**Laser-guided counterbalanced forklift with two pairs of forks**

**Who needs it, and why**
- We sell to food and packaging plants from a catalogue. Their lines end at two-level conveyors: full pallets leave on one level while empties return on the other.
- One driverless truck should serve both levels in one stop, and also work the plant's racking.

**Volume and cost**
- 100 trucks a year
- Parts and labour under €65,000 a truck

**Loads and handling**
- 1,500 kg at a load centre of 600 mm, on both pairs of forks together, at every height
- Picks up EN 13698-1 pallets from the floor by their short face. Each opening is 100 mm high and runs from 72.5 to 300 mm from the pallet's middle.
- Existing racking: top beam at 4,800 mm
- Conveyors: upper fork level at 900 mm or more, lower level up to 450 mm beneath it; full pallet above, empty one below
- Lifts the rated load at 0.15 m/s or faster

**Travel and energy**
- At least 1.8 m/s on long runs, in its main direction
- 48 V; eight hours of mixed work between charges
- Charges unattended; the battery can also be exchanged from the side

**Limits**
- 3,100 mm long and 1,600 mm wide
- 3,050 mm high when travelling
- 5,200 kg unladen

**Environment and standards**
- Indoors, 5 to 40 °C, level concrete with joints
- ISO 3691-4 for driverless trucks
- The main forks hang on an ISO 2328 class 2A carriage, so that plants can fit their own

# The design

**What the racking and the pallet opening demand**

1. **Fork height.** A pallet's foot hangs 100 mm under the fork's top face. A 4,800 mm beam and 100 mm of clearance need forks at 5,000 mm. I give them 60 to 5,100 mm.

2. **Four blades in two openings.** On the floor both pairs must enter together, so each 227.5 mm opening takes two blades. Blades 80 mm wide with a 4 mm gap leave about 32 mm free on each side. Blades of 100 mm would leave 12, too little for a driverless approach. At 80 x 40 mm, half the load gives 7,360 N x 600 / 21,333 mm³ = 207 MPa. The whole load on one blade would give 414 MPa. That is beyond its 800 kg rating, so it is an overload case and not duty.

3. **Lower forks that retract.** A fixed lower pair 450 mm down would keep the upper pair off the floor. The lower forks therefore slide in acetal guides over 528 mm, driven by two 40/25 mm cylinders, and draw up level with the upper ones. They may hang down only while the upper forks are above 700 mm, and are not drawn up with a load on them.

**Keeping the load from tipping the truck**

4. **Counterweight.** The load's centre lies 966 mm ahead of the load axle: 1,500 x 0.966 = 1,450 kg·m. The 1,156 kg lead battery gives 1,156 x 0.473 = 547 kg·m. Ten ballast plates, about 820 kg, add roughly 810. Chassis, drive unit and hydraulics supply the margin. I estimate 1.5 times the load's moment in all, to be tested. A lithium battery would save mass only for me to buy it back as ballast, so lead also suits the cost aim.

5. **Three wheels.** One steered drive wheel stands under the nose and two plain wheels stand at the mast. Driven load wheels would grip better when laden, but need two gearboxes and controllers, and still a castor. If the laden 6,250 kg rested on the load wheels alone, each would carry 3,125 kg. Full side shift of the load adds 1,500 x 132 / 930 = 213 kg. The tyres are rated at 3,400 kg at 7 km/h, which the top speed of 7.2 km/h slightly exceeds, so before release the safety controller's limit must come down from 2.0 to 1.9 m/s, or 6.8 km/h. That leaves 2 x (3,400 - 3,125 - 213) = 124 kg for stiffer mast rails; if they add more, the tyre load must be worked out again.

**A mast that closes below the navigation laser**

6. **Three stages.** With the overlaps I need, a two-stage mast reaching 5,000 mm would stand 3,090 mm high when closed. That breaks the height limit and blocks the laser. Three stages close to 2,285 mm, under the laser's 2,755 mm top.

7. **Lift.** A central 70 mm ram raises the carriage 2:1 by chain; two 50 mm cylinders then raise the stages. With about 450 kg of carriage the ram needs 1,950 x 9.81 x 2 / 3,848 mm² = 99 bar before friction. The mast cylinders need about 113, so the ram moves first. The pump's 24 L/min gives 0.2 m/s at the forks. Each stage chain carries about 10.7 kN against 67 kN breaking load.

8. **Tilt.** The loaded mast pulls forward with about 16 kN·m. Two 50/30 mm cylinders, 990 mm above the pivot, pull 2 x 1,257 mm² x 13 MPa x 0.99 m = 32 kN·m. Spherical bearings at both ends absorb welding error.

9. **Side shift.** Bronze-lined hooks slide on the carriage bars over ±132 mm. Contact forces total about 80 kN; at a friction of 0.15 that needs 12 kN, and the cylinder gives 15.7.

**Driving, steering and stopping on one wheel**

10. **Traction.** The motor's 2,800 rpm through 25:1 on a 343 mm tyre gives 2.0 m/s. Rolling resistance at 2 % is 1,230 N; the rated 350 N·m gives 2,041 N.

11. **Steering.** Turning on the spot unladen needs about 0.6 x 21 kN x 0.035 m = 440 N·m. A 0.8 kW gearmotor and an 18-tooth pinion on a 100-tooth slewing ring give 550 N·m. A lug stops the drive unit at 95° each way.

12. **Braking.** The 60 N·m motor brake gives 60 x 25 / 0.1715 = 8.7 kN, and stops the laden truck from 2 m/s in about 1.4 m plus reaction, if the tyre grips. Laden, only about 7 kN rests on that wheel until braking presses it down, so the grip is to be tested. At a friction of 0.6 the full force needs 8.7 / 0.6 = 14.5 kN there, so the tyre may slide. Before release I therefore set the front scanner's stopping field from the longest laden stop measured, not from 1.4 m, which may cost free aisle ahead of the truck. Forks first the wheel unloads, so the safety controller holds 0.5 m/s there.

**Energy, hoses and cables**

13. **Battery.** 48 V and 775 Ah store 37 kWh. Eighty per cent of that at an assumed average of 3 kW lasts about ten hours. The battery rolls out sideways on nine rollers; contacts under the battery floor charge it unattended.

14. **Lines.** The hoses and the cable to the inner mast and carriage follow the chains over acetal pulleys. The mast pulleys' 140 mm tread suits 3/8 inch hose with a 50 mm bend radius. The drive motor's leads hang in a free loop for steering.

**How 100 trucks a year are made**

- Main chassis plates, mast ties and carriage plates: S355, laser or plasma cut, then welded. Axle bores, mast seats and the slewing ring's seat are machined after welding, so distortion does not reach them.
- Rails: sawn mast channel, with turned roller stubs welded into the moving ones.
- Ballast: flame-cut S235 plates on M20 rods; no casting pattern.
- Cover and hood: vacuum-formed ABS with draft. Injection moulds would not pay at this volume.
- Drive hub: sand-cast ductile iron, turned.
- Pins and load axles: turned 42CrMo4. Pulleys and thrust pads: turned acetal.
- Bought: forks, cylinders, chains, chain rollers, slewing ring, gearbox, motors, tyres, battery, scanners and controllers.

**Order of assembly and service**

1. Weld, machine and paint the chassis; fit ballast, load wheels and feet.
2. Raise the drive unit into the drive plate from below; set the pinion's backlash and dowel its motor.
3. Fit tank, pump, heat plate, valve block and tilt cylinders.
4. Nest the mast stages, bolt the mast down and pin the tilt cylinders.
5. Slide on the side shifter, with the lower forks already in it; hang the upper forks; set chains and hoses.
6. Fit corner guards, deck, post, electronics, battery and covers.

For service, the nose door and cover open the drive and power electronics, and a hatch opens the valve block. The load axles draw outward with the mast in place.

**Check against the brief**

- 1,500 kg at 600 mm, at every height: missed at full height, where the mast is still too slender sideways. Forks, chains and lift pressure hold by calculation: the upper pair is rated at 1,600 kg, the chains break at six times their load, and the lift needs 113 bar before friction, with its relief at 135; the mast's strength and the truck's stability are to be tested. I estimate tipping near 2,100 kg at full height. The lift's own relief valve stops the mast at about 1,890 kg.
- Pallets from the floor: met in size; blades lie within the 100 mm opening, with about 32 mm a side. At the lowest setting the drawn-up lower blades clear the floor by only 8 mm. Driving in 20 mm higher leaves 28 mm under them and 20 mm over the forks; this is to be tested over joints.
- Racking: met in height, 5,100 mm against 5,000; with the rated load it waits for the stiffer rails.
- Conveyors: met, up to 528 mm apart, upper forks above 700 mm.
- Lift speed: met, 0.2 m/s.
- Travel speed: met nose first, 2.0 m/s, and still met at the 1.9 that the tyres allow, against 1.8. Forks first it is 0.5, the price of one braked wheel.
- 48 V, unattended charging, side exchange: met. Eight hours: to be tested.
- Length: met, 2,745 mm. Width: met, 1,444 mm over the corner guards, also at full side shift. Travelling height: met, 2,755 mm.
- Mass: met, about 4,750 kg before the rails are stiffened, with 450 kg in hand.
- ISO 2328 class 2A: met by the carriage, 407 mm over the bars and 76 mm from the forks' underside to the lower one. Plants' own forks may be only 88 mm wide at the inner notches, or they strike the drawn-up lower blades; the buyer has still to be asked which widths are in use. ISO 3691-4: not shown; the safety functions' performance levels must be worked out, and detection, braking and stability tested.
- Temperature and floor: to be tested, at 40 °C for heat and over joints; the lower forks' speed in oil at 5 °C is still to be worked out.
- Cost: not costed; parts and labour must be added up against the €65,000 before release. Cut plate, formed covers, a lead battery and one drive unit serve it.

The slender mast is the main trade-off. At full height I expect the load to move 65 mm forward, and 150 mm more sideways at full side shift. Sideways buckling should come at about twice the load. All three need testing. At half its buckling load a mast doubles the sway from every sideways push, and if it gives way the load falls five metres. Before release the rails must be made stiffer sideways than in the model that follows, which will cost mass and lift pressure. Still to be worked out are their section, the rollers' room between the stages, the lift pressure and the load on the tyres.

design.py (build123d, millimetres) builds the pieces and their assembly, and ends with product, the parts list, where each made piece names the folder of its shop programs. Its other words: bodies: what moves as one, the first standing still; joins: how the copies of a body hold; joints: a tree, each at 0 in the pose drawn; stops: copies that meet at the end of a range; loops: pins that close a linkage; couples: gears, screws, belts and cables; rolls: how it runs on the floor; cables: drawn only; order: each copy with the way it comes from, and how far; show: about six seconds of the product at work; along: threaded on before the wire is fixed; yearly: how many are made in a year; spec: the ratings, loads, sizes and flows of such a product; drives: what moves each axis; tools: tool points with their payload; unit: two parts of one bought reducer or screw. Part 1 of 6:

FILE: design.py
"""Counterbalanced, laser-guided forklift for 1,500 kg, with a three-stage mast and two pairs of forks.

x runs across the truck, y from the nose to the fork tips, z up. Plates are sketched in the truck's own sizes.
"""

from functools import cache
from math import acos, asin, atan2, cos, degrees, dist, hypot, radians, sin, tan

from build123d import *


# Chassis
HALF = 562.5
NOSE_R, CORNER_R, SEAM_X, SKIRT_T = 1600, 100, 385, 8
SKIRT_LOW, SKIRT_TOP = 145, 600
SIDE_T, SIDE_FRONT, SIDE_END = 20, 180, 1380
INSIDE = HALF - SIDE_T
WALL_T, BULKHEAD_Y, REAR_T, REAR_Y = 25, 528, 20, 1100
BAY_Y = BULKHEAD_Y + WALL_T
BACK_Y = REAR_Y + REAR_T
WALL_LOW, REAR_STEP, WALL_TOP = 65, 460, 1392
SWEEP_VIA, TAIL_VIA, TAIL_Z = (830, 558), (1260, 385), 290
SILL_Z, SEAM = 200, 2
FOOT_NOTCH, TAIL_HOLE = (300, 85), (1245, 85)
SIDE_BOTTOM = [(325, 50), (675, 50), (690, 65), (1080, 65), (1120, 78), (1190, 78), (1245, 55), (1325, 55), (SIDE_END, 80)]
SIDE_OVAL, SIDE_OVAL_AT = (150, 62), (840, 388)
NOSE_OVAL, NOSE_OVAL_AT = (116, 50), (167, 468)
WINDOW, WINDOW_AT = (95, 56), (272, 243)
HEADER_T, HEADER_Z, SHELF_T = 12, 1185, 6
RATING_Y, RATING_Z, RATING_T = (565, 705), (1310, 1380), 1
FLOOR_Z, FLOOR_T = 145, 15
DRIVE_PLATE_Z, DRIVE_PLATE_T, DRIVE_PLATE_FRONT = 470, 50, 62
DRIVE_PLATE_TOP = DRIVE_PLATE_Z + DRIVE_PLATE_T
PLATE_TOOLING = [(300, 130), (300, 450)]
DOOR_SCREWS, DOOR_PINS = ([(x, 84) for x in xs] for xs in ((-190, -65, 65, 190), (-128, 128)))
CHEEK_X, CHEEK_T, CHEEK_TOP, CHEEK_END = 350, 40, 260, 1445
CHEEK_SHOULDER, CHEEK_TOOLING = 5, [(1170, 115), (1170, 330), (1395, 115)]
BALLAST_T, BALLAST_X, BALLAST_Y, SHORT_BALLAST_Y = 90, (245, 538), (68, 524), 205
BALLAST_RODS = [(330, 290), (460, 440)]
BALLAST_RELIEF = 10  # the plates on both faces of the drive plate stand 14 off the walls, for its fillet welds of 10
DOOR_T, TONGUE_T, PEG_X, PEG_ZS, PEG_L, PEG_OUT, PEG_SLOT = 8, 6, 520, (260, 420), 30, 10, 11
RACK_YS, RACK_T, ROLLER_XS, ROLLER_Z = (590, 1073), 10, range(-400, 401, 100), 195
BATTERY, BATTERY_Z = (936, 520, 765), 215
BATTERY_GUIDE, BATTERY_GUIDE_XS, BATTERY_GUIDE_Z = (180, 11, 10), (-370, 0, 370), 470
BAFFLE_Y = DRIVE_PLATE_FRONT - 1
STOP, STOP_AT, STOP_PITCH = (88, 50, 25), (513, 915), 44
HANGER, HANGER_Y, HANGER_BOLTS = (90, 112, 10), (145, 310), [(208, 177), (275, 177)]
HANGER_X = INSIDE - HANGER[0] / 2
FOOT_T, FOOT_SCREW_YS = 30, (180, 260)
GUARD_T, GUARD_X, GUARD_Z = 20, (570, 722), (52, 330)
ANGLE, ANGLE_Z, ANGLE_HOLE, ANGLE_HOLE_ZS = (50, 8), (95, 262), 30, (125, 235)
BULKHEAD_WINDOWS = [(-20, 1240, 180, 60), (190, 1240, 180, 60), (450, 1240, 100, 60)]  # x, z, width, height
HOSE_WINDOW, WINDOW_R, WIRE_X, SCANNER_WAY = (170, 1295, 70, 100), 15, 440, (205, 130)
WAY_D = 44
PLUG_NOTCH, LEAD_NOTCH, LEAD_NOTCH_Z = (510, 1310), (50, 30), 1165

# Deck, covers, post and screen
BAND_Z, BAND_T, BAND_CORNER, DECK_T, DECK_RIM = 1280, 4, (425, 205), 8, 8
DECK_Z = WALL_TOP + DECK_T
FLANGE_T, FLANGE_SCREWS = 12, [(x, 1355) for x in (-450, -150, 150, 450)]
BUTTON_Z, STOP_BUTTON_AT, RESET_BUTTON_AT, CATCH_Z = 1338, 0.33, 0.78, 1325
COVER_Z, COVER_T, COVER_END = (603, 1277), 4, 526
COVER_DRAFT = 1
LEDGE_T, LEDGE_UNDER = 6, 10  # bonded into the formed cover
RECESS_Z, RECESS_SLOPE = (742, 1108), 8
RECESS = [(395, 30), (540, 205), (580, 225), (620, 100), (500, -20)]
PIN_X, PIN_ZS, PIN_SEAT = 536, (735, 1200), 9.97
TRAY_T, TRAY_SCREW_YS, HATCH_SCREW_YS = 3, (830, 1060), (590, 735)
TRAY_SEAM, TRAY_BEAM = 771, (30, 20)
TRAY_Z = WALL_TOP + TRAY_T
TRAY_SCREW_X = HALF - HEADER_T / 2
HOOD_X, HOOD_Y, HOOD_LIP, HOOD_TOP, HOOD_T, HOOD_VIA = 548, (775, 1097), 1437, 1602, 4, (822, 1529)
HOOD_TOP_X, HOOD_TOP_Y, HOOD_SCREW_YS, HOOD_SCREW_DOWN = 410, (895, 1050), (850, 1055), 23
HOOD_SLOTS = [((-44, 793), (44, 793), 12), ((-385, 917), (-385, 1003), 24)]
HOOD_DRAFT = 3
POST, POST_WALL, POST_Y, POST_TOP, POST_PLATE_T = 180, 4, 350, 2680, 8
POST_FOOT, POST_BOLTS = 250, 216
LAMP_Y, BEACON_Z, BEACON_H, LAMP_Z, LAMP_H, LAMP_D = 378, 2548, 120, 2258, 115, 76
LASER_SCREWS = 124
CONSOLE_AT, CONSOLE_TURN, CONSOLE_L, CONSOLE_H = (135, 165), -20, 430, 283
CONSOLE_FOOT, CONSOLE_TOP, CONSOLE_T = 145, 82, 2
CONSOLE_SEAM = CONSOLE_H - 25  # welded and dressed flush
CONSOLE_SCREWS = [(x, y) for x in (30, 110) for y in (40, 330)]
CONSOLE_HOLE, CONSOLE_HOLE_D, CONSOLE_BASE_T = (60, 120), 60, 6
SCREEN, SCREEN_AT, SCREEN_SCREWS = (320, 222), (250, 156), (302, 204)
PILOT_AT, KEY_AT, SOCKET_AT = (48, 215), (48, 110), (48, 42)
AERIAL_AT, AERIAL_H = (55, 90), 170

# Running gear
STEER_Y, DRIVE_TYRE, HUB_D = 275, (343, 140), 203.2  # press-on tyres on hubs of 8 inch
AXLE_Y, LOAD_TYRE, LOAD_WHEEL_X = 1300, (305, 140), 465
DRIVE_Z, AXLE_Z = DRIVE_TYRE[0] / 2, LOAD_TYRE[0] / 2
WHEEL_BEARING, AXLE_SEAT, AXLE_HEAD, AXLE_END = (50, 110, 27), 45, 56, HALF - 6  # 6310
TYRE_PRESS = 0.09  # the tyres' steel bands are ordered 0.2 under size, for 0.3 in all; they stand here as stretched
BEARING_SPAN = LOAD_TYRE[1] - 6
WHEEL_SPACER = LOAD_WHEEL_X - BEARING_SPAN / 2 - CHEEK_X - CHEEK_T
AXLE_HEAD_X = LOAD_WHEEL_X + BEARING_SPAN / 2 + WHEEL_SPACER
MODULE, RING_TEETH, PINION_TEETH, PINION_ANGLE, PINION_W = 4, 100, 18, 39.6, 44
BACKLASH, PINION_BORE, KEYWAY = 0.15, 25, (8, 15.8)  # DIN 6885, 8 x 7
RING_Z, RING_H, RACE_D, RING_BORE, INNER_BOLTS, OUTER_BOLTS = 410, 50, 298, 222, 256, 340
REGISTER, RING_THREAD, CASE_FLANGE_T = 3, 37, 25
RING_TOP = DRIVE_PLATE_Z + REGISTER - RING_Z
STEER_RANGE, STEER_STOP_ANGLE, STEER_STOP, STEER_STOP_R = 90, 95, (40, 30), 214
STEER_LUG, STEER_LUG_R, STEER_LUG_SCREWS = (40, 25), (110, 232), [(0, -130), (0, -172)]
STEER_LUG_Z = RING_Z - CASE_FLANGE_T - STEER_LUG[1]
CENTRES = MODULE * (RING_TEETH + PINION_TEETH) / 2
PINION_X, PINION_Y = CENTRES * cos(radians(PINION_ANGLE)), STEER_Y + CENTRES * sin(radians(PINION_ANGLE))
STEER_SCREWS, STEER_SPIGOT, DOWEL_SEAT = 105, 85, 7.96
HOME_ANGLE, HOME_LIFT, HOME_REACH = 67.5, 6, 52  # one ring screw stands proud, 3 under the switch when the wheel is straight
HOME_AT = (OUTER_BOLTS / 2 * cos(radians(HOME_ANGLE)), STEER_Y + OUTER_BOLTS / 2 * sin(radians(HOME_ANGLE)))
MOTOR_D, MOTOR_H, MOTOR_SCREWS, BRAKE_D, BRAKE_SCREWS, BRAKE_H = 170, 330, 196, 165, 145, 66.3
LAYSHAFT_X, WHEEL_SCREWS, WEB = 110, 105, (-10, 15)

# Mast
RAIL, RAIL_Y, RAIL_Z = (140, 50, 16), 1385, (70, 2285)
RAIL_BACK, RAIL_FRONT = RAIL_Y - RAIL[0] / 2, RAIL_Y + RAIL[0] / 2
OUTER_X, RAIL_STEP = 300, 55
MIDDLE_X, INNER_X, CARRIAGE_X = (OUTER_X - k * RAIL_STEP for k in (1, 2, 3))
ROLLER_D, ROLLER_W, STUB_D, STUB_PILOT, STUB_COLLAR = 107.7, 33.7, 45, 24, 3.5
THRUST_D, THRUST_T, THRUST_SPIGOT, THRUST_SEAT, STUB_DRILL = 44, 6, 30, 8, 25
ROLLER_SHIM, SIDE_PLAY = 0.5, 0.2  # shims under the thrust pads set the play across, oversize rollers that along the truck
STUB_END = RAIL_STEP - RAIL[2] - SIDE_PLAY - THRUST_T - ROLLER_SHIM
RAIL_ROLLER_ZS, CARRIAGE_ROLLER_ZS = (128, 518), (1070, 1510)
STRIP, STRIP_Z, STRIP_SCREW, STRIP_PITCH, STRIP_SUNK = (15, 60, 4.5), 2250, 4, 36, 0.8
PIVOT_Y, PIVOT_Z, TRUNNION_D, TRUNNION_PILOT, BLOCK_BOLTS = 1370, 300, 40, 12, 104
PIVOT_D, PIVOT_W, PIVOT_BALL, PIVOT_BALL_W, BLOCK_BORE = 62, 22, 53, 28, 54  # spherical plain bearing ISO 12240-1, GE 40
BLOCK_Y, BLOCK_SEAT, PIVOT_SEAT = 2 * PIVOT_Y - CHEEK_END, (PIVOT_BALL_W + PIVOT_W) / 2, PIVOT_D - 0.02
TILT_X, TILT_Z, TILT_YS, TILT_PIN, LUG_T, LUG_H, FORK_END_W = 312.5, 1290, (640, 1215), 25, 25, 80, 56
EYE_D, EYE_W, EYE_BALL, EYE_BALL_W, EYE_BORE, EYE_R = 42, 16, 35.5, 29, 37, 38  # spherical plain bearing ISO 12240-1, GE 25 with wide inner ring
EYE_SEAT, EYE_DEPTH, TILT_PIN_L = EYE_D - 0.02, (LUG_T + EYE_W) / 2, FORK_END_W - 0.5
HEAD_T, HEAD_Y, HEAD_Z, HEAD_TIE_Z = 30, (1065, 1445), 2045, (2165, 2270)
OUTER_TIE_X, OUTER_TIE_ZS, BRACKET_Z, BRACKET_T = 328, (70, 1170), 1895, 20
TIE_T, FOOT_TIE_T, TIE_BACK = 30, 50, 1256
STAGE_TIE_T, TIE_NIB = 50, 12  # the ties are welded all round, and dressed flush where another stage passes
HEAD_TIE_Y, STRUT_W, STRUT_T = 1115, 30, 20  # the hoses rise just in front of the head tie
STRUT_Y = HEAD_TIE_Y - STRUT_W
LIFT_X, LIFT_Y, LIFT_D, LIFT_TOP = 268, 1275, 60, 1940
MIDDLE_TIE_Z, MIDDLE_TIE_Y, SHEAVE_CHEEK_T = 2180, 1130, 12
SHEAVE_X, SHEAVE_Y, SHEAVE_Z = 210, 1210, 2070
CHAIN_R, CHAIN_D, SHEAVE_D, SHEAVE_W, PULLEY_W, SHEAVE_PIN = 62, 16, 136, 30, 34, 30  # the groove of 24 takes a leaf chain BL544, 22.8 wide
HOSE_R, HOSE_PULLEY_D, HOSE_PULLEY_W, HOSE_BEND = 78, 160, 38, 60  # the tread of 140 takes 3/8 inch hose SAE 100R18, whose least bend radius is 50
CLAMP_Y = SHEAVE_Y - HOSE_R
ANCHOR_LIFT, ANCHOR_H, ANCHOR_THREAD = 25, 36, 70
SOLE_T, SOLE_SCREW_YS = 20, (RAIL_Y - 40, RAIL_Y + 40)
INNER_TIE_ZS, PLATE_T = (110, 1180, 2235), 25
STOP_SCREWS, STOP_END, STOP_T = [(116, 1272), (116, 1299)], 1348, 25
RAM_Y, RAM_Z, RAM_D, RAM_TOP, RAM_EYE_W = 1360, 1950, 85, 1400, 89
RAM_SHEAVE_X = RAM_EYE_W / 2 + 0.5 + SHEAVE_W / 2
RAM_PULLEY_X = RAM_SHEAVE_X + SHEAVE_W / 2 + 0.5 + PULLEY_W / 2
MAST_PULLEY_X = SHEAVE_X - SHEAVE_W / 2 - 1 - SHEAVE_CHEEK_T - HOSE_PULLEY_W / 2
SHEAVE_CHEEK_Z, LINE_PITCH = LIFT_TOP + 5, 9.5
STAGE_SWITCH_AT, STAGE_GAP = (SHEAVE_X + (SHEAVE_W + SHEAVE_CHEEK_T + 1) / 2, 1190), 3  # under a cheek of the closed middle mast
STAGE_REACH = SHEAVE_CHEEK_Z - STAGE_GAP - BRACKET_Z
CLAMP_H, CLAMP_SCREWS = 25, [(0, -24), (0, 24)]
CARRIAGE_CLAMP_AT, CARRIAGE_CLAMP_SCREWS, CARRIAGE_CLAMP_L = (RAM_Y + CHAIN_R - 3.5, 1515), [(13, -7), (13, 7)], 40
RAM_LUG_SCREWS = [(x, 1280) for x in (-18, 18)]
MANIFOLD_SCREWS = [(x, 1284) for x in (-45, 45)]
TILT_RANGE, STAGE_STROKE, FREE_LIFT, SHIFT = (-2, 4), 1710, (-920, 700), 132

# Carriage and forks: bars and hooks to ISO 2328 class 2A
# Both pairs lie between 104 and 268 from the middle: 32 a side are free in pallets EN 13698-1 (openings from 72.5 to 300), and more in EN 13698-2.
BAR, BAR_SPAN, LIP, LIP_FLANK = (960, 100, 40), 407, 16, 20
FORK_W, FORK_T, FORK_L, FORK_Z, FORK_X, FORK_TOP = 80, 40, 1070, 980, 144, 1470
FORK_TAPER, FORK_TIP_T, FORK_NOSE = 520, 14, (100, 50)
TIP_SLOT, TIP_EYE_DOWN, TIP_EYE_REACH, GROOVE, GROOVE_START, GROOVE_BEND = (60, 18), 8.5, 26, 5, 200, 35
BLADE_EYE, BLADE_EYE_Y, BLADE_EYE_SUNK, BLADE_EYE_SCREWS = (32, 20, 11), 1738, 2, 20
NOTCH, NOTCH_XS, LOCK_D = (16, 13), (FORK_X, 320, 370), 15  # the outer two are for pallets of 1,165; the lower forks rise between
BAR_LOW = FORK_Z - FORK_T + 76
BAR_TOP = BAR_LOW + BAR_SPAN
BAR_MID = BAR_LOW + BAR_SPAN / 2
BASE_Y, SHOE_FRONT, BACK_BAR_T, SLIDE_GAP = 1462, 8, 20, 56
BACK_BAR_Y = BASE_Y + BAR[2] + SHOE_FRONT
SLIDE_Y = BACK_BAR_Y + BACK_BAR_T
FRONT_BAR_Y = SLIDE_Y + SLIDE_GAP
FORK_Y = FRONT_BAR_Y + BAR[2]
SHANK_Y = SLIDE_Y + SLIDE_GAP / 2
PAYLOAD, LOAD_CENTRE = 1500, 600
LOAD_AT = [0, FORK_Y + FORK_T + LOAD_CENTRE, FORK_Z]
ROLLER_PLATE_T, ANCHOR_PLATE_Z = 20, 1120
SHIFT_Y, SHIFT_D, SHIFT_BORE, SHIFT_ROD, SHIFT_NUT = 1490, 55, 45, 22, 64
SHOE_L, SHOE_T, SHOE_BACK, SHOE_DOWN, SHOE_PLAY, HOOK_PLAY = 160, 8, 22, LIP - 2, 1.5, 0.8
SHOE_SCREWS, SHOE_SUNK, GREASE_POCKET, GREASE_HOLE = [(-55, -LIP / 2), (55, -LIP / 2)], 1.5, (20, 1.5), 5
SHIFT_HOOK_BACK, SHIFT_HOOK_TOP = 38, 36
SHOE_SLOT, HOOK_THROAT = LIP + 0.6, LIP + 0.5
HOOK_W, HOOK_H, HOOK_BACK, HOOK_DOWN = 64, 27, 35, 13
LOWER_X, LOWER_Z, LOWER_TIP, LOWER_TOP, LOWER_TIE_T, TIE_BOLTS = 228, 440, 2575, 1715, 50, 40
SPACER_T, SPACER_OFF, GUIDE_T, GUIDE_L, GUIDE_W, GUIDE_PLAY = 20, 60, 12, 58, 60, 0.5
SPACER_Z = (BAR_LOW + LIP + GUIDE_T + 2, BAR_TOP - LIP - GUIDE_T - 2)
UPRIGHT_X, NEST_X, NEST_D, NEST_BORE, NEST_ROD = 430, 375, 50, 40, 25
NEST_FEED_Z, NEST_LINK_Z, NEST_PORT_Y, FLANGE_PITCH, PIPE_FLANGE = 1515, 1277, 27, 44, (64, 24, 16)
LINK_D, LINK_WALL, LINK_BEND, LINK_RISE, LINK_SOCKET = 8, 1.5, 20, 48, 8  # it crosses between the roller plates' noses and the upper back bar
LINK_FOOT = PIPE_FLANGE[1] / 2 - LINK_SOCKET
NEST_Z = SPACER_Z[0] + SPACER_T
PAD, PAD_Y = (64, 200, 12), 1860
NEST = FORK_Z - LOWER_Z - PAD[2]  # drawn up, the pads lie level with the upper blades
LOAD_STOP_X, LOAD_STOP_SCREWS = 418, [(452, 1058), (452, 1096)]
LOAD_EYE_AT, LOAD_EYE_REACH = (55, FORK_Z + 20), 44  # they see a pallet's middle block on the way in, and its deck when it is carried
CAMERA_PLATE, CAMERA_PLATE_Z, CAMERA_PLATE_SCREWS = (144, 8), (FORK_Z - 20, 1085), [(x, 1066) for x in (-40, 40)]
CAMERA_CASE, INPUT_CASE, TIE_INPUT_X = (60, 36, 24), (48, 36, 30), -140
HEIGHT_ENCODER_AT, WIRE_AT = (385, 1365), (336, 1440)
HEIGHT_CASE, STROKE_CASE, TILT_CASE, CASE_SCREWS, WIRE_OUT = (84, 36, 58), (36, 36, 50), (32, 36, 24), 50, 38
SHIFT_ENCODER_AT, TILT_SENSOR_AT = (225, BASE_Y + BAR[2] / 2), (0, 1223)
SHIFT_WIRE_Z, NEST_ENCODER_X = BAR_TOP - BAR[1] - WIRE_OUT, LOWER_X - SPACER_OFF - SPACER_T / 2

# Hydraulics and electrics
TANK_X, TANK_W, TANK_L, TANK_Z, TANK_H, TANK_T, TANK_LID_T, TANK_BACK_T = -380, 220, 350, 735, 270, 3, 20, 6  # holds 17 L; the cylinders draw 10.6
TANK_SCREWS = [(TANK_X + x, TANK_Z + z) for x in (-124, 124) for z in (40, 230)]
TANK_TOP = TANK_Z + TANK_H + TANK_LID_T
PUMP_Y, PUMP_SCREWS, PUMP_FLANGE_T, FILLER_AT, FILTER_AT = 405, 190, 15, (TANK_X - 50, 245), (TANK_X + 50, 245)
HEAT_X, HEAT_Z, HEAT_T = (-235, 505), (860, 1190), 8
HEAT_SCREWS = [(x, z) for x in (-215, 135, 485) for z in (878, 1172)]
CONTROLLER, CONTROLLER_ATS = (165, 230, 70), [(40, 1025), (-140, 1025)]
STEER_CONTROLLER, STEER_CONTROLLER_AT = (120, 180, 55), (200, 1025)
CONTACTOR, CONTACTOR_ATS = (70, 120, 85), [(320, 1085), (320, 945)]
FUSE, FUSE_AT = (50, 130, 40), (430, 1085)
BRANCH_FUSE, STEER_FUSE_AT, CONTROL_FUSE_AT = (40, 90, 35), (405, 945), (455, 945)
PUMP_FUSE_AT, BUS_BAR, BUS_BAR_AT, BUS_STUD_XS = (210, 895), (130, 56, 25), (215, 1153), range(-50, 51, 20)
CHARGE_CONTACTOR_ATS, CHARGE_FUSE_AT = [(330, 792), (230, 792)], (430, 792)
CONVERTER, CONVERTER_AT = (180, 100, 60), (-30, 800)
VALVE, VALVE_AT, GAUGE_PORT = (220, 130, 100), (-110, 665), (0, 34)
PLUG, PLUG_AT = (130, 70, 34), (REAR_Y + REAR_T / 2, 1350)
COMPUTER, COMPUTER_AT = (270, 170, 65), (-250, 975)
DIN_RAIL_L, DIN_RAIL_AT = 260, (260, 1025)
BOARD, BOARD_AT, BOARD_HOLES, STANDOFF_H = (130, 90, 1.6), (10, 1015), (120, 80), 10
VALVE_PEGS, LAMP_PEGS = (16.7, 0, (-30, -40.4)), (21, 0, (32, -38.4))  # of the Micro-Fit and Mini-Fit sockets: pitch and middle
TRAY_WINDOW = (110, 885, 380, 70)
COLLECTOR, COLLECTOR_AT, CHARGE_WAY = (200, 120, 85), (0, 700), (90, 492, 100)
SCANNER_AT, SCANNER_BACK, REAR_SCANNER_AT = (280, 170), 185, (635, 180)
SCANNER_SCREWS = [(x, z) for x in (-15, 15) for z in (-15, 15)]
SWITCH_AT, HORN_AT, HORN_Z = (PEG_X, 335), (505, 1250), 590
GUARD_BRACKET, GUARD_BRACKET_AT, GUARD_BRACKET_SCREWS = (55, 36, 3), (613, 72), (19, 44)
GUARD_SENSOR_TURN, GUARD_SENSOR_OUT, GUARD_SENSOR_D = 15, 26, 18

# Screws: grade 10.9 on wheels, slewing ring and mast, else 8.8; all but those of covers and doors are set with threadlocker
PITCH = {3: 0.5, 4: 0.7, 5: 0.8, 6: 1, 8: 1.25, 10: 1.5, 12: 1.75, 16: 2, 20: 2.5}
CLEAR = {3: 3.4, 4: 4.5, 5: 5.5, 6: 6.6, 8: 9, 10: 11, 12: 13.5, 16: 17.5, 20: 22}
CAP_HEAD = {3: (5.5, 2.5), 4: (7, 3), 5: (8.5, 4), 6: (10, 5), 8: (13, 6), 10: (16, 8), 12: (18, 10), 16: (24, 14)}
HEX_HEAD = {6: (10, 4), 8: (13, 5.3), 10: (16, 6.4), 12: (18, 7.5), 16: (24, 10), 20: (30, 12.5)}
BUTTON_HEAD = {4: (7.6, 2.2, 2.5), 5: (9.5, 2.75, 3), 6: (10.5, 3.3, 4), 8: (14, 4.4, 5)}
NUT_H, THIN_NUT_H = {6: 5.2, 16: 14.8, 20: 18}, 8
CLINCH = {4: (5.4, 7.9), 5: (6.4, 8.7)}  # hole and body

UP = (Align.CENTER, Align.CENTER, Align.MIN)
DOWN = (Align.CENTER, Align.CENTER, Align.MAX)
CUT = Mode.SUBTRACT
FLIP = Rot(180, 0, 0)
SIDES = (1, -1)
NOSE_ANGLE = asin(SEAM_X / NOSE_R)
SEAM_Y = NOSE_R * (1 - cos(NOSE_ANGLE))


# Places and patterns


def at(x, y, z, way=(0, 0, 1), x_dir=None):
    """A place whose z points along way."""
    return Location(Plane((x, y, z), x_dir or ((0, 1, 0) if way[0] else (1, 0, 0)), way))


def side(x):
    """A plate sketched in y and z, whose thickness starts at x."""
    return at(x, 0, 0, (1, 0, 0))


def across(y):
    """A plate sketched in x and z, whose thickness starts at y and runs toward the nose."""
    return at(0, y, 0, (0, -1, 0))


def sides(x, t):
    return [side(x), side(-x - t)]


def levels(z, t):
    """A level plate, and its copy turned over onto the other side."""
    return [Pos(0, 0, z), Pos(0, 0, z + t) * Rot(0, 180, 0)]


def outward(x, y, z):
    return [at(s * x, y, z, (s, 0, 0)) for s in SIDES]


def on(places, points, z=0, turn=Location()):
    """Points of each place's own sketch, at height z."""
    return [place * Pos(x, y, z) * turn for place in (places if isinstance(places, list) else [places]) for x, y in points]


def mirrored(half):
    return half + [(-x, y) for x, y in reversed(half)]


def grid(w, h, centre=(0, 0)):
    return [(centre[0] + i * w / 2, centre[1] + j * h / 2) for i in (SIDES if w else (0,)) for j in (SIDES if h else (0,))]


def circle_of(d, count, start=0, centre=(0, 0)):
    turns = [radians(start + 360 * k / count) for k in range(count)]
    return [(centre[0] + d / 2 * cos(a), centre[1] + d / 2 * sin(a)) for a in turns]


def feet(size, centre=(0, 0)):
    """The four screw holes of a flanged unit."""
    return grid(size[0] - 16, size[1] - 16, centre)


# Features


def holes(d, points):
    with Locations(*points):
        Circle(d / 2, mode=CUT)


def windows(rows, r=WINDOW_R):
    for x, y, w, h in rows:
        with Locations((x, y)):
            RectangleRounded(w, h, r, mode=CUT)


def span(xs, ys, r=0, mode=Mode.ADD):
    with Locations((sum(xs) / 2, sum(ys) / 2)):
        size = abs(xs[1] - xs[0]), abs(ys[1] - ys[0])
        RectangleRounded(*size, r, mode=mode) if r else Rectangle(*size, mode=mode)


def block(xs, ys, zs, mode=Mode.ADD):
    with Locations((sum(xs) / 2, sum(ys) / 2, sum(zs) / 2)):
        Box(*(abs(b - a) for a, b in (xs, ys, zs)), mode=mode)


def rod(d, z0, z1, points=((0, 0),), mode=Mode.ADD):
    with Locations(*[(x, y, z0) for x, y in points]):
        Cylinder(d / 2, z1 - z0, align=UP, mode=mode)


def bore(d, z0, z1, points=((0, 0),)):
    rod(d, z0, z1, points, CUT)


def blind(d, depth, places):
    """Holes that end in the drill's point."""
    with Locations(*places):
        Cylinder(d / 2, depth, align=DOWN, mode=CUT)
        with Locations((0, 0, -depth)):
            Cone(0, d / 2, d / 2 * tan(radians(31)), align=DOWN, mode=CUT)


def tapped(d, depth, places):
    """Blind threads, with the tap drill's hole under them."""
    with Locations(*places):
        Cylinder(d / 2, depth, align=DOWN, mode=CUT)
    blind(d - PITCH[d], depth + 3 * PITCH[d], places)


def countersunk(d, places, depth, sunk=0):
    with Locations(*places):
        CounterSinkHole(CLEAR[d] / 2, 1.12 * d + sunk, depth, 90)


def rounded(sketch, points, r):
    fillet([v for v in sketch.vertices() if any(dist((v.X, v.Y), p) < 0.1 for p in points)], r)


def turned(profile):
    """A solid of revolution about z, from (diameter, z) corners."""
    with BuildPart() as piece:
        with BuildSketch(Plane.XZ):
            Polygon(*[(d / 2, z) for d, z in profile], align=None)
        revolve(axis=Axis.Z)
    return piece.part


def ring(inside, outside, length, edge=0.5):
    return turned([(inside + 2 * edge, 0), (outside - 2 * edge, 0), (outside, edge), (outside, length - edge), (outside - 2 * edge, length), (inside + 2 * edge, length), (inside, length - edge), (inside, edge)])


def nose_y(x):
    """The outer face of the nose beyond the seam, where it runs straight."""
    return SEAM_Y + (x - SEAM_X) * tan(NOSE_ANGLE)


def nose_plan(end, inset=0, draft=0, chamfered=False):
    """The body's outline in plan, from the nose back past y = end."""
    far = end + 60
    corner_x = HALF - (end - nose_y(HALF)) * tan(radians(draft))
    corners = [(BAND_CORNER[0], nose_y(BAND_CORNER[0])), (HALF, BAND_CORNER[1])] if chamfered else [(corner_x, nose_y(corner_x))]
    half = [(SEAM_X, SEAM_Y), *corners, (HALF + (far - end) * tan(radians(draft)), far)]
    with BuildSketch() as plan:
        with BuildLine():
            Polyline(*mirrored(half))
            ThreePointArc((-SEAM_X, SEAM_Y), (0, 0), (SEAM_X, SEAM_Y))
        make_face()
        rounded(plan, mirrored(corners), 2 * BAND_T if chamfered else CORNER_R)
        if inset:
            offset(amount=-inset, kind=Kind.INTERSECTION)
    return plan.sketch


def gear_outline(teeth):
    """Involute teeth of 20 degrees, one of them on +x."""
    pitch_r = MODULE * teeth / 2
    base_r, root_r, tip_r = pitch_r * cos(radians(20)), pitch_r - 1.25 * MODULE, pitch_r + MODULE
    involute = lambda r: tan(a := acos(min(base_r / r, 1))) - a
    half = lambda r: radians(90 / teeth) - BACKLASH / (2 * pitch_r) + involute(pitch_r) - involute(r)
    spot = lambda r, a: (r * cos(a), r * sin(a))
    low = max(base_r, root_r)
    radii = (low, (2 * low + tip_r) / 3, (low + 2 * tip_r) / 3, tip_r)
    with BuildSketch() as outline:
        with BuildLine():
            for k in range(teeth):
                a, b = radians(360 * k / teeth), radians(360 * (k + 1) / teeth)
                for s in SIDES:
                    Spline(*[spot(r, a + s * half(r)) for r in radii])
                    if low > root_r:
                        Line(spot(root_r, a + s * half(low)), spot(low, a + s * half(low)))
                ThreePointArc(spot(tip_r, a - half(tip_r)), spot(tip_r, a), spot(tip_r, a + half(tip_r)))
                ThreePointArc(spot(root_r, a + half(low)), spot(root_r, (a + b) / 2), spot(root_r, b - half(low)))
        make_face()
        if low > root_r:
            fillet([v for v in outline.vertices() if hypot(v.X, v.Y) < root_r + 0.01], 1.9)
    return outline.sketch


# Chassis weldment


def side_plate(battery_door):
    with BuildPart() as plate:
        with BuildSketch():
            with BuildLine():
                Polyline((BAY_Y, SKIRT_TOP), (SIDE_FRONT, SKIRT_TOP), (SIDE_FRONT, FOOT_NOTCH[1]), FOOT_NOTCH, *SIDE_BOTTOM, (SIDE_END, TAIL_Z))
                ThreePointArc((SIDE_END, TAIL_Z), TAIL_VIA, (BACK_Y, REAR_STEP))
                Line((BACK_Y, REAR_STEP), (REAR_Y, REAR_STEP))
                ThreePointArc((REAR_Y, REAR_STEP), SWEEP_VIA, (BAY_Y, SKIRT_TOP))
            make_face()
            if battery_door:
                span((BAY_Y, REAR_Y), (SILL_Z, SKIRT_TOP + 50), mode=CUT)
            else:
                with Locations(SIDE_OVAL_AT):
                    Ellipse(SIDE_OVAL[0] / 2, SIDE_OVAL[1] / 2, mode=CUT)
                holes(70, [(385, 118)])  # lashing eye
            holes(AXLE_HEAD, [(AXLE_Y, AXLE_Z)])
            holes(10, [TAIL_HOLE])
            holes(8, [(SIDE_END - ANGLE_HOLE, z) for z in ANGLE_HOLE_ZS])
        extrude(amount=SIDE_T)
        countersunk(10, on(Location(), HANGER_BOLTS, SIDE_T) if battery_door else on(Location(), HANGER_BOLTS, 0, FLIP), SIDE_T)
    return plate.part


def make_door_side():
    return side_plate(True)


def make_closed_side():
    return side_plate(False)


BULKHEAD_SCREWS = feet(CONVERTER, CONVERTER_AT) + feet(FUSE, CHARGE_FUSE_AT) + [p for spot in CHARGE_CONTACTOR_ATS for p in feet(CONTACTOR, spot)]
PEGS = [(PEG_X, z) for z in PEG_ZS]


def make_bulkhead():
    with BuildPart() as plate:
        with BuildSketch():
            Polygon(*mirrored([(INSIDE, WALL_LOW), (INSIDE, SKIRT_TOP), (HALF, SKIRT_TOP), (HALF, WALL_TOP)]), align=None)
            windows(BULKHEAD_WINDOWS)
            holes(CLEAR[10], FLANGE_SCREWS)
            holes(8, HEAT_SCREWS + TANK_SCREWS)
            holes(PIN_SEAT, [(s * PIN_X, z) for s in SIDES for z in PIN_ZS] + PEGS)
            holes(WAY_D, [CHARGE_WAY[::2]])
        extrude(amount=WALL_T)
        tapped(5, 10, on(Location(), BULKHEAD_SCREWS, WALL_T))
    return plate.part


def make_rear_wall():
    ear = [(PLUG_NOTCH[0], WALL_TOP), (480, 1540), (410, 1540), (380, WALL_TOP)]  # lifting eyes
    with BuildPart() as plate:
        with BuildSketch() as outline:
            Polygon(*mirrored([(INSIDE, WALL_LOW), (INSIDE, REAR_STEP), (HALF, REAR_STEP), (HALF, WALL_TOP), *ear]), align=None)
            rounded(outline, mirrored(ear[1:3]), 30)
            holes(36, mirrored([(445, 1490)]))
            windows([(s * HOSE_WINDOW[0], *HOSE_WINDOW[1:]) for s in SIDES] + [(s * TILT_X, TILT_Z, 90, 130) for s in SIDES])
            holes(30, mirrored([(WIRE_X, TILT_Z)]))
            holes(18, [SWITCH_AT])
            holes(PIN_SEAT, PEGS)
            holes(10, [p for s in SIDES for p in grid(STOP_PITCH, 0, (s * STOP_AT[0], STOP_AT[1]))])
            span((PLUG_NOTCH[0], HALF), (PLUG_NOTCH[1], WALL_TOP), mode=CUT)
            with Locations((HALF, LEAD_NOTCH_Z)):
                SlotOverall(2 * LEAD_NOTCH[0], LEAD_NOTCH[1], mode=CUT)  # the battery's leads are laid in from the side
        extrude(amount=REAR_T)
        tapped(6, 14, [at(PLUG_NOTCH[0], z, BACK_Y - y, (1, 0, 0)) for y, z in grid(0, PLUG[1] - 16, PLUG_AT)])
    return plate.part


def make_battery_floor():
    with BuildPart() as plate:
        with BuildSketch():
            span((-INSIDE, INSIDE), (BAY_Y, REAR_Y))
            holes(8, feet(COLLECTOR, COLLECTOR_AT))
        extrude(amount=FLOOR_T)
    return plate.part


def make_roller_rack():
    with BuildPart() as plate:
        with BuildSketch():
            span((-480, 480), (FLOOR_Z + FLOOR_T, ROLLER_Z + 12))
            with Locations(*[(x, ROLLER_Z - 6 + 20) for x in ROLLER_XS]):
                SlotOverall(40, 12.4, rotation=90, mode=CUT)
        extrude(amount=RACK_T)
    return plate.part


def make_battery_guide():
    long, deep, thick = BATTERY_GUIDE
    with BuildPart() as guide:
        with BuildSketch():
            Polygon(*mirrored([(long / 2, 0), (long / 2, 2), (long / 2 - 30, deep)]), align=None)
        extrude(amount=thick)
    return guide.part


def make_header():
    with BuildPart() as plate:
        with BuildSketch():
            span((BAY_Y, REAR_Y), (HEADER_Z, WALL_TOP))
        extrude(amount=HEADER_T)
        tapped(6, 14, [at(y, WALL_TOP, HEADER_T / 2, (0, 1, 0)) for y in HATCH_SCREW_YS + TRAY_SCREW_YS])
    return plate.part


def make_rating_plate():
    with BuildPart() as plate:
        with BuildSketch():
            span(RATING_Y, RATING_Z, 4)
        extrude(amount=RATING_T)
    return plate.part


def make_tray_beam():
    with BuildPart() as beam:
        Box(2 * (HALF - HEADER_T), *TRAY_BEAM, align=DOWN)
    return beam.part


def make_shelf():
    with BuildPart() as plate:
        with BuildSketch():
            span((HEADER_T - HALF, HALF - HEADER_T), (BAY_Y, REAR_Y))
            holes(6, feet(VALVE, VALVE_AT))
        extrude(amount=SHELF_T)
    return plate.part


def make_drive_plate():
    plan = nose_plan(BULKHEAD_Y, SKIRT_T)
    with BuildPart() as plate:
        with BuildSketch():
            add(plan)
            Polygon(*mirrored([(SEAM_X + 5, DRIVE_PLATE_FRONT), (SEAM_X + 5, 0), (HALF, 0), (HALF, SIDE_FRONT - 2), (INSIDE, SIDE_FRONT - 2), (INSIDE, BULKHEAD_Y)]), align=None, mode=Mode.INTERSECT)
            holes(RING_BORE + 4, [(0, STEER_Y)])
            holes(CLEAR[16], circle_of(INNER_BOLTS, 8, 22.5, (0, STEER_Y)))
            holes(STEER_SPIGOT + 2, mirrored([(PINION_X, PINION_Y)]))  # room to set the backlash
            holes(CLEAR[20], mirrored(BALLAST_RODS))
            holes(CLEAR[8], mirrored(PLATE_TOOLING))
            holes(18, [HOME_AT])
            holes(WAY_D, [CHARGE_WAY[:2], SCANNER_WAY])
        extrude(amount=DRIVE_PLATE_T)
        bore(RACE_D, 0, REGISTER, [(0, STEER_Y)])  # seats and centres the slewing ring
        blind(PIN_SEAT, 23, on(Location(), DOOR_PINS, DRIVE_PLATE_T))
        tapped(8, 22, on(Location(), [p for s in SIDES for p in circle_of(STEER_SCREWS, 4, 45, (s * PINION_X, PINION_Y))], DRIVE_PLATE_T))
        tapped(10, 22, on(Location(), DOOR_SCREWS, DRIVE_PLATE_T))
        blind(DOWEL_SEAT, 22, on(Location(), grid(STEER_SCREWS, 0, (-PINION_X, PINION_Y)), DRIVE_PLATE_T))  # reamed through the motor's flange once the backlash is set
    return plate.part


def make_steering_stop():
    with BuildPart() as stop:
        Box(*STEER_STOP, DRIVE_PLATE_Z - STEER_LUG_Z, align=UP)
    return stop.part


def wheel_cheek(stock):
    """The shoulder takes the mast block's thrust. stock: what is left on seat and shoulder until the chassis is welded."""
    seat, step = CHEEK_TOP + stock, CHEEK_TOP + CHEEK_SHOULDER
    with BuildPart() as plate:
        with BuildSketch():
            Polygon((BACK_Y, WALL_LOW), (CHEEK_END, WALL_LOW), (CHEEK_END, seat), (BLOCK_Y + stock, seat), (BLOCK_Y + stock, step), (1275, step), (1170, 420), (BACK_Y, 420), align=None)
            holes(AXLE_SEAT, [(AXLE_Y, AXLE_Z)])
            holes(11, CHEEK_TOOLING)
        extrude(amount=CHEEK_T)
        tapped(20, 36, [at(PIVOT_Y + s * BLOCK_BOLTS / 2, seat, CHEEK_T / 2, (0, 1, 0)) for s in SIDES])
    return plate.part


def make_wheel_cheek():
    return wheel_cheek(0)


def tilt_eye(root, y):
    """A lug from its welded end at root, with the seat of a spherical bearing at y, and a grease way to the bearing's groove."""
    end = y + EYE_R * (1 if y > root else -1)
    with BuildPart() as plate:
        with BuildSketch() as outline:
            span((root, end), (TILT_Z - LUG_H / 2, TILT_Z + LUG_H / 2))
            rounded(outline, grid(0, LUG_H, (end, TILT_Z)), EYE_R)
            holes(EYE_BORE, [(y, TILT_Z)])
        extrude(amount=LUG_T)
        bore(EYE_SEAT, LUG_T - EYE_DEPTH, LUG_T, [(y, TILT_Z)])  # M7
        with Locations(at(y, TILT_Z + LUG_H / 2, LUG_T / 2, (0, 1, 0))):
            bore(GREASE_HOLE, -LUG_H / 2, 0)
            bore(6, -9, 0)  # grease nipple
    return plate.part


def make_tilt_anchor():
    return tilt_eye(BAY_Y, TILT_YS[0])


def make_horn_bracket():
    with BuildPart() as plate:
        with BuildSketch() as outline:
            span((HORN_AT[0] - 45, HORN_AT[0] + 45), (BACK_Y, HORN_AT[1] + 40))
            rounded(outline, [(HORN_AT[0] + s * 45, HORN_AT[1] + 40) for s in SIDES], 15)
            holes(CLEAR[6], grid(0, 40, HORN_AT))
        extrude(amount=SKIRT_T)
    return plate.part


def make_nose_corner():
    outer, inner = nose_plan(SIDE_FRONT), nose_plan(SIDE_FRONT, SKIRT_T)
    with BuildPart() as corner:
        with BuildSketch():
            add(outer)
            add(inner, mode=CUT)
            start = (SEAM_X + 1, nose_y(SEAM_X + 1))
            Polygon(*[(start[0] - k * sin(NOSE_ANGLE), start[1] + k * cos(NOSE_ANGLE)) for k in (20, -20)], (HALF + 10, 0), (HALF + 10, SIDE_FRONT), (SEAM_X, SIDE_FRONT), align=None, mode=Mode.INTERSECT)
        extrude(amount=SKIRT_TOP - SKIRT_LOW)
    return corner.part


# Panels, feet and guards


def make_nose_door():
    reach = degrees(NOSE_ANGLE) - 0.07
    with BuildPart() as door:
        with BuildSketch(Plane.XY.offset(SKIRT_LOW)):
            with Locations((0, NOSE_R)):
                Circle(NOSE_R)
                Circle(NOSE_R - SKIRT_T, mode=CUT)
            Polygon((0, NOSE_R), *[(s * (NOSE_R + 50) * tan(radians(reach)), -50) for s in SIDES], align=None, mode=Mode.INTERSECT)
        extrude(amount=SKIRT_TOP - SKIRT_LOW)
        for (x, z), size in [(NOSE_OVAL_AT, NOSE_OVAL), ((-NOSE_OVAL_AT[0], NOSE_OVAL_AT[1]), NOSE_OVAL), (WINDOW_AT, WINDOW)]:
            a = asin(x / NOSE_R)
            with BuildSketch(Plane((x, NOSE_R * (1 - cos(a)), z), (cos(a), sin(a), 0), (sin(a), -cos(a), 0))):
                RectangleRounded(*size, 4) if size == WINDOW else Ellipse(size[0] / 2, size[1] / 2)
            extrude(amount=20, both=True, mode=CUT)
    return door.part


def make_door_rib():
    with BuildPart() as rib:
        with BuildSketch():
            with Locations((0, NOSE_R)):
                Circle(NOSE_R - SKIRT_T)
            span((-225, 225), (0, 100), mode=Mode.INTERSECT)
            holes(CLEAR[10], DOOR_SCREWS)
            holes(10.5, DOOR_PINS)
        extrude(amount=SKIRT_T)
    return rib.part


def make_door_baffle():  # keeps hands from the steering gears, and the unscrewed door upright on its pins
    with BuildPart() as plate:
        with BuildSketch():
            span((-260, 260), (RING_Z - 20, DRIVE_PLATE_TOP), 6)
        extrude(amount=3)
    return plate.part


def make_battery_door():
    with BuildPart() as plate:
        with BuildSketch():
            with BuildLine():
                Polyline((BAY_Y, SKIRT_TOP), (BAY_Y, SILL_Z), (REAR_Y, SILL_Z), (REAR_Y, REAR_STEP))
                ThreePointArc((REAR_Y, REAR_STEP), SWEEP_VIA, (BAY_Y, SKIRT_TOP))
            make_face()
            span((BAY_Y + SEAM, REAR_Y - SEAM), (SILL_Z, SKIRT_TOP + 50), mode=Mode.INTERSECT)
            span((BAY_Y + 30, REAR_Y - 30), (SILL_Z - 5, SILL_Z + 3), mode=CUT)
            with Locations(SIDE_OVAL_AT):
                Ellipse(SIDE_OVAL[0] / 2, SIDE_OVAL[1] / 2, mode=CUT)
        extrude(amount=DOOR_T)
    return plate.part


def make_door_tongue():
    """Stands at each end of the battery door, and drops over two pegs."""
    w, high, slot = 18, 22, PEG_SLOT / 2
    with BuildPart() as plate:
        with BuildSketch():
            span((PEG_X + w, HALF - DOOR_T), (PEG_ZS[0] - high, PEG_ZS[1] + high))
            span((PEG_X - 12, PEG_X + w), (SWITCH_AT[1] - 13, SWITCH_AT[1] + 17))  # the door switch's target
            with Locations(*PEGS):
                Polygon((w, -high), (w, high), (-w, high), (-w, -16), (-10, -16), (-slot, -10), (-slot, 6), (slot, 6), (slot, -8), align=None)
        extrude(amount=TONGUE_T)
    return plate.part


def make_battery_stop():
    with BuildPart() as stop:
        with BuildSketch():
            RectangleRounded(*STOP[:2], 4)
            holes(CLEAR[10], grid(STOP_PITCH, 0))
        extrude(amount=STOP[2])
    return stop.part


def ballast(front, relief=0):
    (x0, x1), y1 = BALLAST_X, BALLAST_Y[1]
    with BuildPart() as plate:
        with BuildSketch():
            Polygon(*front, (x1, y1 - 45), (x1 - 45, y1), (x0 + 15, y1), (x0, y1 - 15), align=None)
            if relief:
                offset(amount=-relief, kind=Kind.INTERSECTION)
            holes(CLEAR[20], BALLAST_RODS)
        extrude(amount=BALLAST_T)
    return plate.part


BALLAST_FRONT = [(BALLAST_X[0], BALLAST_Y[0]), (420, BALLAST_Y[0]), (490, 90), (BALLAST_X[1], 135)]


def make_ballast_plate():
    return ballast(BALLAST_FRONT)


def make_inner_ballast_plate():
    return ballast(BALLAST_FRONT, BALLAST_RELIEF)


def make_short_ballast_plate():
    return ballast([(x, SHORT_BALLAST_Y) for x in BALLAST_X])


def channel(w, h, wall):
    with BuildSketch() as section:
        span((-w / 2, w / 2), (0, h))
        span((wall - w / 2, w / 2 - wall), (wall, h + 1), mode=CUT)
    return section.sketch


def foot_hanger(s):
    section = channel(*HANGER)
    with BuildPart() as hanger:
        extrude(section, amount=HANGER_Y[1] - HANGER_Y[0])
        for y, z in HANGER_BOLTS:
            with Locations(at(s * HANGER[0] / 2, z - FOOT_NOTCH[1], HANGER_Y[1] - y, (s, 0, 0))):
                Hole(5, HANGER[2])
        for y in FOOT_SCREW_YS:
            with Locations(at(0, HANGER[2], HANGER_Y[1] - y, (0, 1, 0))):
                Hole(CLEAR[12] / 2, HANGER[2])
    return hanger.part


def make_door_side_hanger():
    return foot_hanger(1)


def make_closed_side_hanger():
    return foot_hanger(-1)


def make_foot():
    with BuildPart() as foot:
        with BuildSketch():
            span((HANGER_X - 42, HALF + 8), (HANGER_Y[0], FOOT_NOTCH[0] - 2), 20)
            holes(12, [(HANGER_X, y) for y in FOOT_SCREW_YS])
        extrude(amount=FOOT_T)
    return foot.part


def make_scanner_bracket():
    with BuildPart() as plate:
        with BuildSketch():
            span((SCANNER_AT[0] - 45, INSIDE - HANGER[0]), (SCANNER_AT[1] - 30, SCANNER_AT[1] + 30))
            holes(CLEAR[6], [(SCANNER_AT[0] + x, SCANNER_AT[1] + z) for x, z in SCANNER_SCREWS])
        extrude(amount=SKIRT_T)
    return plate.part


def make_corner_guard():
    (x0, x1), (z0, z1) = GUARD_X, GUARD_Z
    with BuildPart() as plate:
        with BuildSketch() as outline:
            Polygon((x0, ANGLE_Z[0]), (x0 + 45, ANGLE_Z[0]), (x0 + 45, z0), (x1, z0), (x1, z1), (x0, z1), align=None)
            rounded(outline, [(x1, z0), (x1, z1)], 35)
            holes(8, [(HALF + ANGLE_HOLE, z) for z in ANGLE_HOLE_ZS])
            holes(CLEAR[6], [(REAR_SCANNER_AT[0] + x, REAR_SCANNER_AT[1] + z) for x, z in SCANNER_SCREWS])
            holes(6, [(GUARD_BRACKET_AT[0] + x, GUARD_BRACKET_AT[1]) for x in GUARD_BRACKET_SCREWS])
        extrude(amount=GUARD_T)
    return plate.part


GUARD_SENSOR_SEAT = Rot(0, 0, GUARD_SENSOR_TURN) * at(-GUARD_SENSOR_OUT, 0, 0, (0, -1, 0))

def make_guard_bracket():
    """Its bend aims the sensor along the flank. x from the bend along the guard's rear face."""
    long, high, t = GUARD_BRACKET
    turn, wing = radians(GUARD_SENSOR_TURN), GUARD_SENSOR_OUT + high / 2
    end, knee = (-wing * cos(turn), -wing * sin(turn)), (-t * tan(turn / 2), t)
    with BuildPart() as bracket:
        with BuildSketch() as section:
            Polygon((long, 0), (long, t), knee, (end[0] - t * sin(turn), end[1] + t * cos(turn)), end, (0, 0), align=None)
            rounded(section, [(0, 0)], t)
            rounded(section, [knee], 2 * t)
        extrude(amount=high / 2, both=True)
        with Locations(*[at(x, t, 0, (0, 1, 0)) for x in GUARD_BRACKET_SCREWS]):
            Hole(CLEAR[6] / 2, t)
        with Locations(GUARD_SENSOR_SEAT):
            Hole((GUARD_SENSOR_D + 0.5) / 2, t)
    return bracket.part


def make_guard_angle():
    w, wall = ANGLE
    with BuildPart() as angle:
        with BuildSketch():
            Polygon((0, 0), (w, 0), (w, wall), (wall, wall), (wall, w), (0, w), align=None)
        extrude(amount=ANGLE_Z[1] - ANGLE_Z[0])
        for z in ANGLE_HOLE_ZS:
            with Locations(at(ANGLE_HOLE, wall, z - ANGLE_Z[0], (0, 1, 0)), at(wall, ANGLE_HOLE, z - ANGLE_Z[0], (1, 0, 0))):
                Hole(CLEAR[8] / 2, wall)
    return angle.part


# Deck, cover and hood


def band_place(s, along):
    """A place on the band's corner facet, z outward."""
    a, b = Vector(s * BAND_CORNER[0], nose_y(BAND_CORNER[0]), BUTTON_Z), Vector(s * HALF, BAND_CORNER[1], BUTTON_Z)
    way = (b - a).normalized()
    return Location(Plane(a + (b - a) * along, way * s, (s * way.Y, -s * way.X, 0)))


STOP_BUTTONS = [band_place(s, STOP_BUTTON_AT) for s in SIDES]
RESET_BUTTONS = [band_place(s, RESET_BUTTON_AT) for s in SIDES]
CONSOLE = Pos(*CONSOLE_AT, DECK_Z) * Rot(0, 0, CONSOLE_TURN)
CONSOLE_LEAN = atan2(CONSOLE_FOOT - CONSOLE_TOP, CONSOLE_H)
PANEL = Location(Plane((CONSOLE_FOOT, 0, 0), (0, 1, 0), (cos(CONSOLE_LEAN), 0, sin(CONSOLE_LEAN))))


def on_deck(points):
    return [tuple((CONSOLE * Pos(x, y)).position)[:2] for x, y in points]


def make_band():
    outer, inner = nose_plan(BULKHEAD_Y, chamfered=True), nose_plan(BULKHEAD_Y, BAND_T, chamfered=True)
    with BuildPart() as band:
        with BuildSketch(Plane.XY.offset(BAND_Z)):
            add(outer)
            add(inner, mode=CUT)
            span((-600, 600), (-10, BULKHEAD_Y), mode=Mode.INTERSECT)
        extrude(amount=WALL_TOP - BAND_Z)
        with Locations(*STOP_BUTTONS, *RESET_BUTTONS):
            Hole(22.5 / 2, 2 * BAND_T)
        with Locations(at(0, 0, CATCH_Z, (0, -1, 0))):
            Hole(CLEAR[6] / 2, 2 * BAND_T)
    return band.part


def make_deck():
    plan = nose_plan(BAY_Y, -DECK_RIM, chamfered=True)
    with BuildPart() as deck:
        with BuildSketch():
            add(plan)
            span((-HALF, HALF), (-2 * DECK_RIM, BAY_Y), mode=Mode.INTERSECT)
            holes(120, [(0, POST_Y)])
            holes(8, grid(POST_BOLTS, POST_BOLTS, (0, POST_Y)))
            holes(CLEAR[6], on_deck(CONSOLE_SCREWS))
            holes(CONSOLE_HOLE_D, on_deck([CONSOLE_HOLE]))
        extrude(amount=DECK_T)
    return deck.part


def make_deck_flange():
    with BuildPart() as plate:
        with BuildSketch():
            span((BAND_T - HALF, HALF - BAND_T), (BAND_Z + 20, WALL_TOP))
            holes(10, FLANGE_SCREWS)
        extrude(amount=FLANGE_T)
    return plate.part


def cover_body(inset, low, high):
    """All that lies inside the cover's outer face, or inset behind it."""
    plan = nose_plan(COVER_END, inset, COVER_DRAFT)
    facet = (Vector(*RECESS[1]) - Vector(*RECESS[0])).normalized()
    rise = tan(radians(RECESS_SLOPE))
    with BuildPart() as recess:
        with BuildSketch(Plane.XY.offset(COVER_Z[0])):
            Polygon(*RECESS, align=None)
            if inset:
                offset(amount=inset, kind=Kind.INTERSECTION)
        extrude(amount=COVER_Z[1] - COVER_Z[0])
        with BuildSketch(Plane((*RECESS[0], 0), (facet.Y, -facet.X, 0), -facet)):
            Polygon(*[(u, z + s * u * rise) for z, s, us in ((RECESS_Z[0], -1, (-20, 200)), (RECESS_Z[1], 1, (200, -20))) for u in us], align=None)
            if inset:
                offset(amount=inset, kind=Kind.INTERSECTION)
        extrude(amount=400, both=True, mode=Mode.INTERSECT)
        fillet(recess.edges(), 4 * COVER_T)
        mirror(about=Plane.YZ)
    with BuildPart() as body:
        with BuildSketch(Plane.XY.offset(low)):
            add(plan)
        extrude(amount=high - low)
        add(recess.part, mode=CUT)
        fillet([e for face in body.faces() if face.bounding_box().size.Z > high - low - 1 for e in face.edges() if low + 1 < e.bounding_box().min.Z and e.bounding_box().max.Z < high - 1], 1.5 * COVER_T)
    return body.part


def make_cover():
    inner = cover_body(COVER_T, COVER_Z[0] - 10, COVER_Z[1] + 10)
    with BuildPart() as cover:
        add(inner)
        offset(amount=COVER_T)
        add(inner, mode=CUT)
        block((-600, 600), (-10, COVER_END), COVER_Z, Mode.INTERSECT)
    return cover.part


def make_cover_ledge():
    """Closes the top of the cover's corner, where it stands out under the band's facet."""
    inside, band = nose_plan(COVER_END, COVER_T, COVER_DRAFT), nose_plan(BULKHEAD_Y, LEDGE_UNDER, chamfered=True)
    with BuildPart() as ledge:
        with BuildSketch():
            add(inside)
            add(band, mode=CUT)
            span((BAND_CORNER[0], HALF), (0, BAND_CORNER[1]), mode=Mode.INTERSECT)
        extrude(amount=LEDGE_T)
    return ledge.part


def make_cover_block():  # bonded while it sits on its pin
    wall = HALF - COVER_T - 0.3
    with BuildPart() as piece:
        with BuildSketch():
            span((PIN_X - 14, wall), (-30, 30))
            holes(10.5, [(PIN_X, 0)])
        extrude(amount=15)
    return piece.part


def make_cover_catch():
    with BuildPart() as catch:
        with BuildSketch():
            Circle(15)
            with Locations((0, -17)):
                SlotOverall(84, 18, rotation=90)
            holes(CLEAR[6], [(0, 0)])
        extrude(amount=6)
    return catch.part


def hood_body(inset, low):
    """All that lies inside the hood's outer face, or inset behind it."""
    foot, flare = low - 20, (HOOD_LIP - low + 20) * tan(radians(HOOD_DRAFT))
    with BuildPart() as body:
        with BuildSketch(Plane.XZ):
            Polygon(*mirrored([(HOOD_X + flare, foot), (HOOD_X, HOOD_LIP), (HOOD_TOP_X, HOOD_TOP)]), align=None)
        extrude(amount=-BACK_Y)
        with BuildSketch(Plane.YZ):
            with BuildLine():
                Polyline((HOOD_Y[0], HOOD_LIP), (HOOD_Y[0] - flare, foot), (HOOD_Y[1] + flare, foot), (HOOD_Y[1], HOOD_LIP), (HOOD_TOP_Y[1], HOOD_TOP), (HOOD_TOP_Y[0], HOOD_TOP))
                ThreePointArc((HOOD_TOP_Y[0], HOOD_TOP), HOOD_VIA, (HOOD_Y[0], HOOD_LIP))
            make_face()
        extrude(amount=HALF, both=True, mode=Mode.INTERSECT)
        fillet([e for e in body.edges() if e.center().Z > foot + 1], 14)
        if inset:
            offset(amount=-inset)
        split(bisect_by=Plane.XY.offset(low))
    return body.part


HOOD_WALLS = [Pos(s * HOOD_X, 0, HOOD_LIP) * Rot(0, -s * HOOD_DRAFT, 0) * side(0) * Rot(90 - s * 90, 0, 0) for s in SIDES]
HOOD_SEATS = [wall * Pos(y, -s * HOOD_SCREW_DOWN) for y in HOOD_SCREW_YS for wall, s in zip(HOOD_WALLS, SIDES)]


def make_hood():
    outer, inner = hood_body(0, TRAY_Z + 0.5), hood_body(HOOD_T, TRAY_Z - 5)
    with BuildPart() as hood:
        add(outer)
        add(inner, mode=CUT)
        with Locations(*HOOD_SEATS):
            Hole(CLEAR[6] / 2, 2 * HOOD_T)
        with BuildSketch(Plane.XY.offset(HOOD_TOP + 1)):
            for a, b, width in HOOD_SLOTS:
                SlotCenterPoint(((a[0] + b[0]) / 2, (a[1] + b[1]) / 2), b, width)
        extrude(amount=HOOD_LIP - HOOD_TOP, mode=CUT)
    return hood.part


TRAY_NUTS = feet(COMPUTER, COMPUTER_AT) + grid(DIN_RAIL_L - 24, 0, DIN_RAIL_AT)


def make_tray():
    with BuildPart() as tray:
        with BuildSketch():
            span((-HALF, HALF), (TRAY_SEAM + 1, REAR_Y - 1), 3)
            windows([TRAY_WINDOW])
            holes(CLEAR[6], mirrored([(TRAY_SCREW_X, y) for y in TRAY_SCREW_YS]))
            holes(CLINCH[5][0], TRAY_NUTS)
            holes(3, grid(*BOARD_HOLES, BOARD_AT))
        extrude(amount=TRAY_T)
    return tray.part


def make_hatch():
    """Over the valve block's lowering knob and hose ends, and the front tilt pins."""
    with BuildPart() as hatch:
        with BuildSketch():
            span((-HALF, HALF), (BAY_Y + 1, TRAY_SEAM - 1), 3)
            holes(CLEAR[6], mirrored([(TRAY_SCREW_X, y) for y in HATCH_SCREW_YS]))
        extrude(amount=TRAY_T)
    return hatch.part


def make_hood_rail():
    lean = radians(HOOD_DRAFT)
    foot = (HOOD_LIP - TRAY_Z - (HOOD_T + 6) * sin(lean)) / cos(lean)
    with BuildPart() as plate:
        with BuildSketch():
            span((HOOD_SCREW_YS[0] - 20, HOOD_SCREW_YS[1] + 15), (-foot, 12 - HOOD_SCREW_DOWN))
            holes(6, [(y, -HOOD_SCREW_DOWN) for y in HOOD_SCREW_YS])
        extrude(amount=6)
    return plate.part


# Post and screen housing

POST_Z = DECK_Z + POST_PLATE_T
BEACON_SCREWS, LAMP_SCREWS = grid(40, 0, (0, -10)), [(0, -10), (0, 2 * LAMP_H + 10)]
BEACONS, LAMPS = (outward(POST / 2, LAMP_Y, z) for z in (BEACON_Z, LAMP_Z))
BEACONS[1], LAMPS[1] = (place * Rot(0, 0, 180) for place in (BEACONS[1], LAMPS[1]))
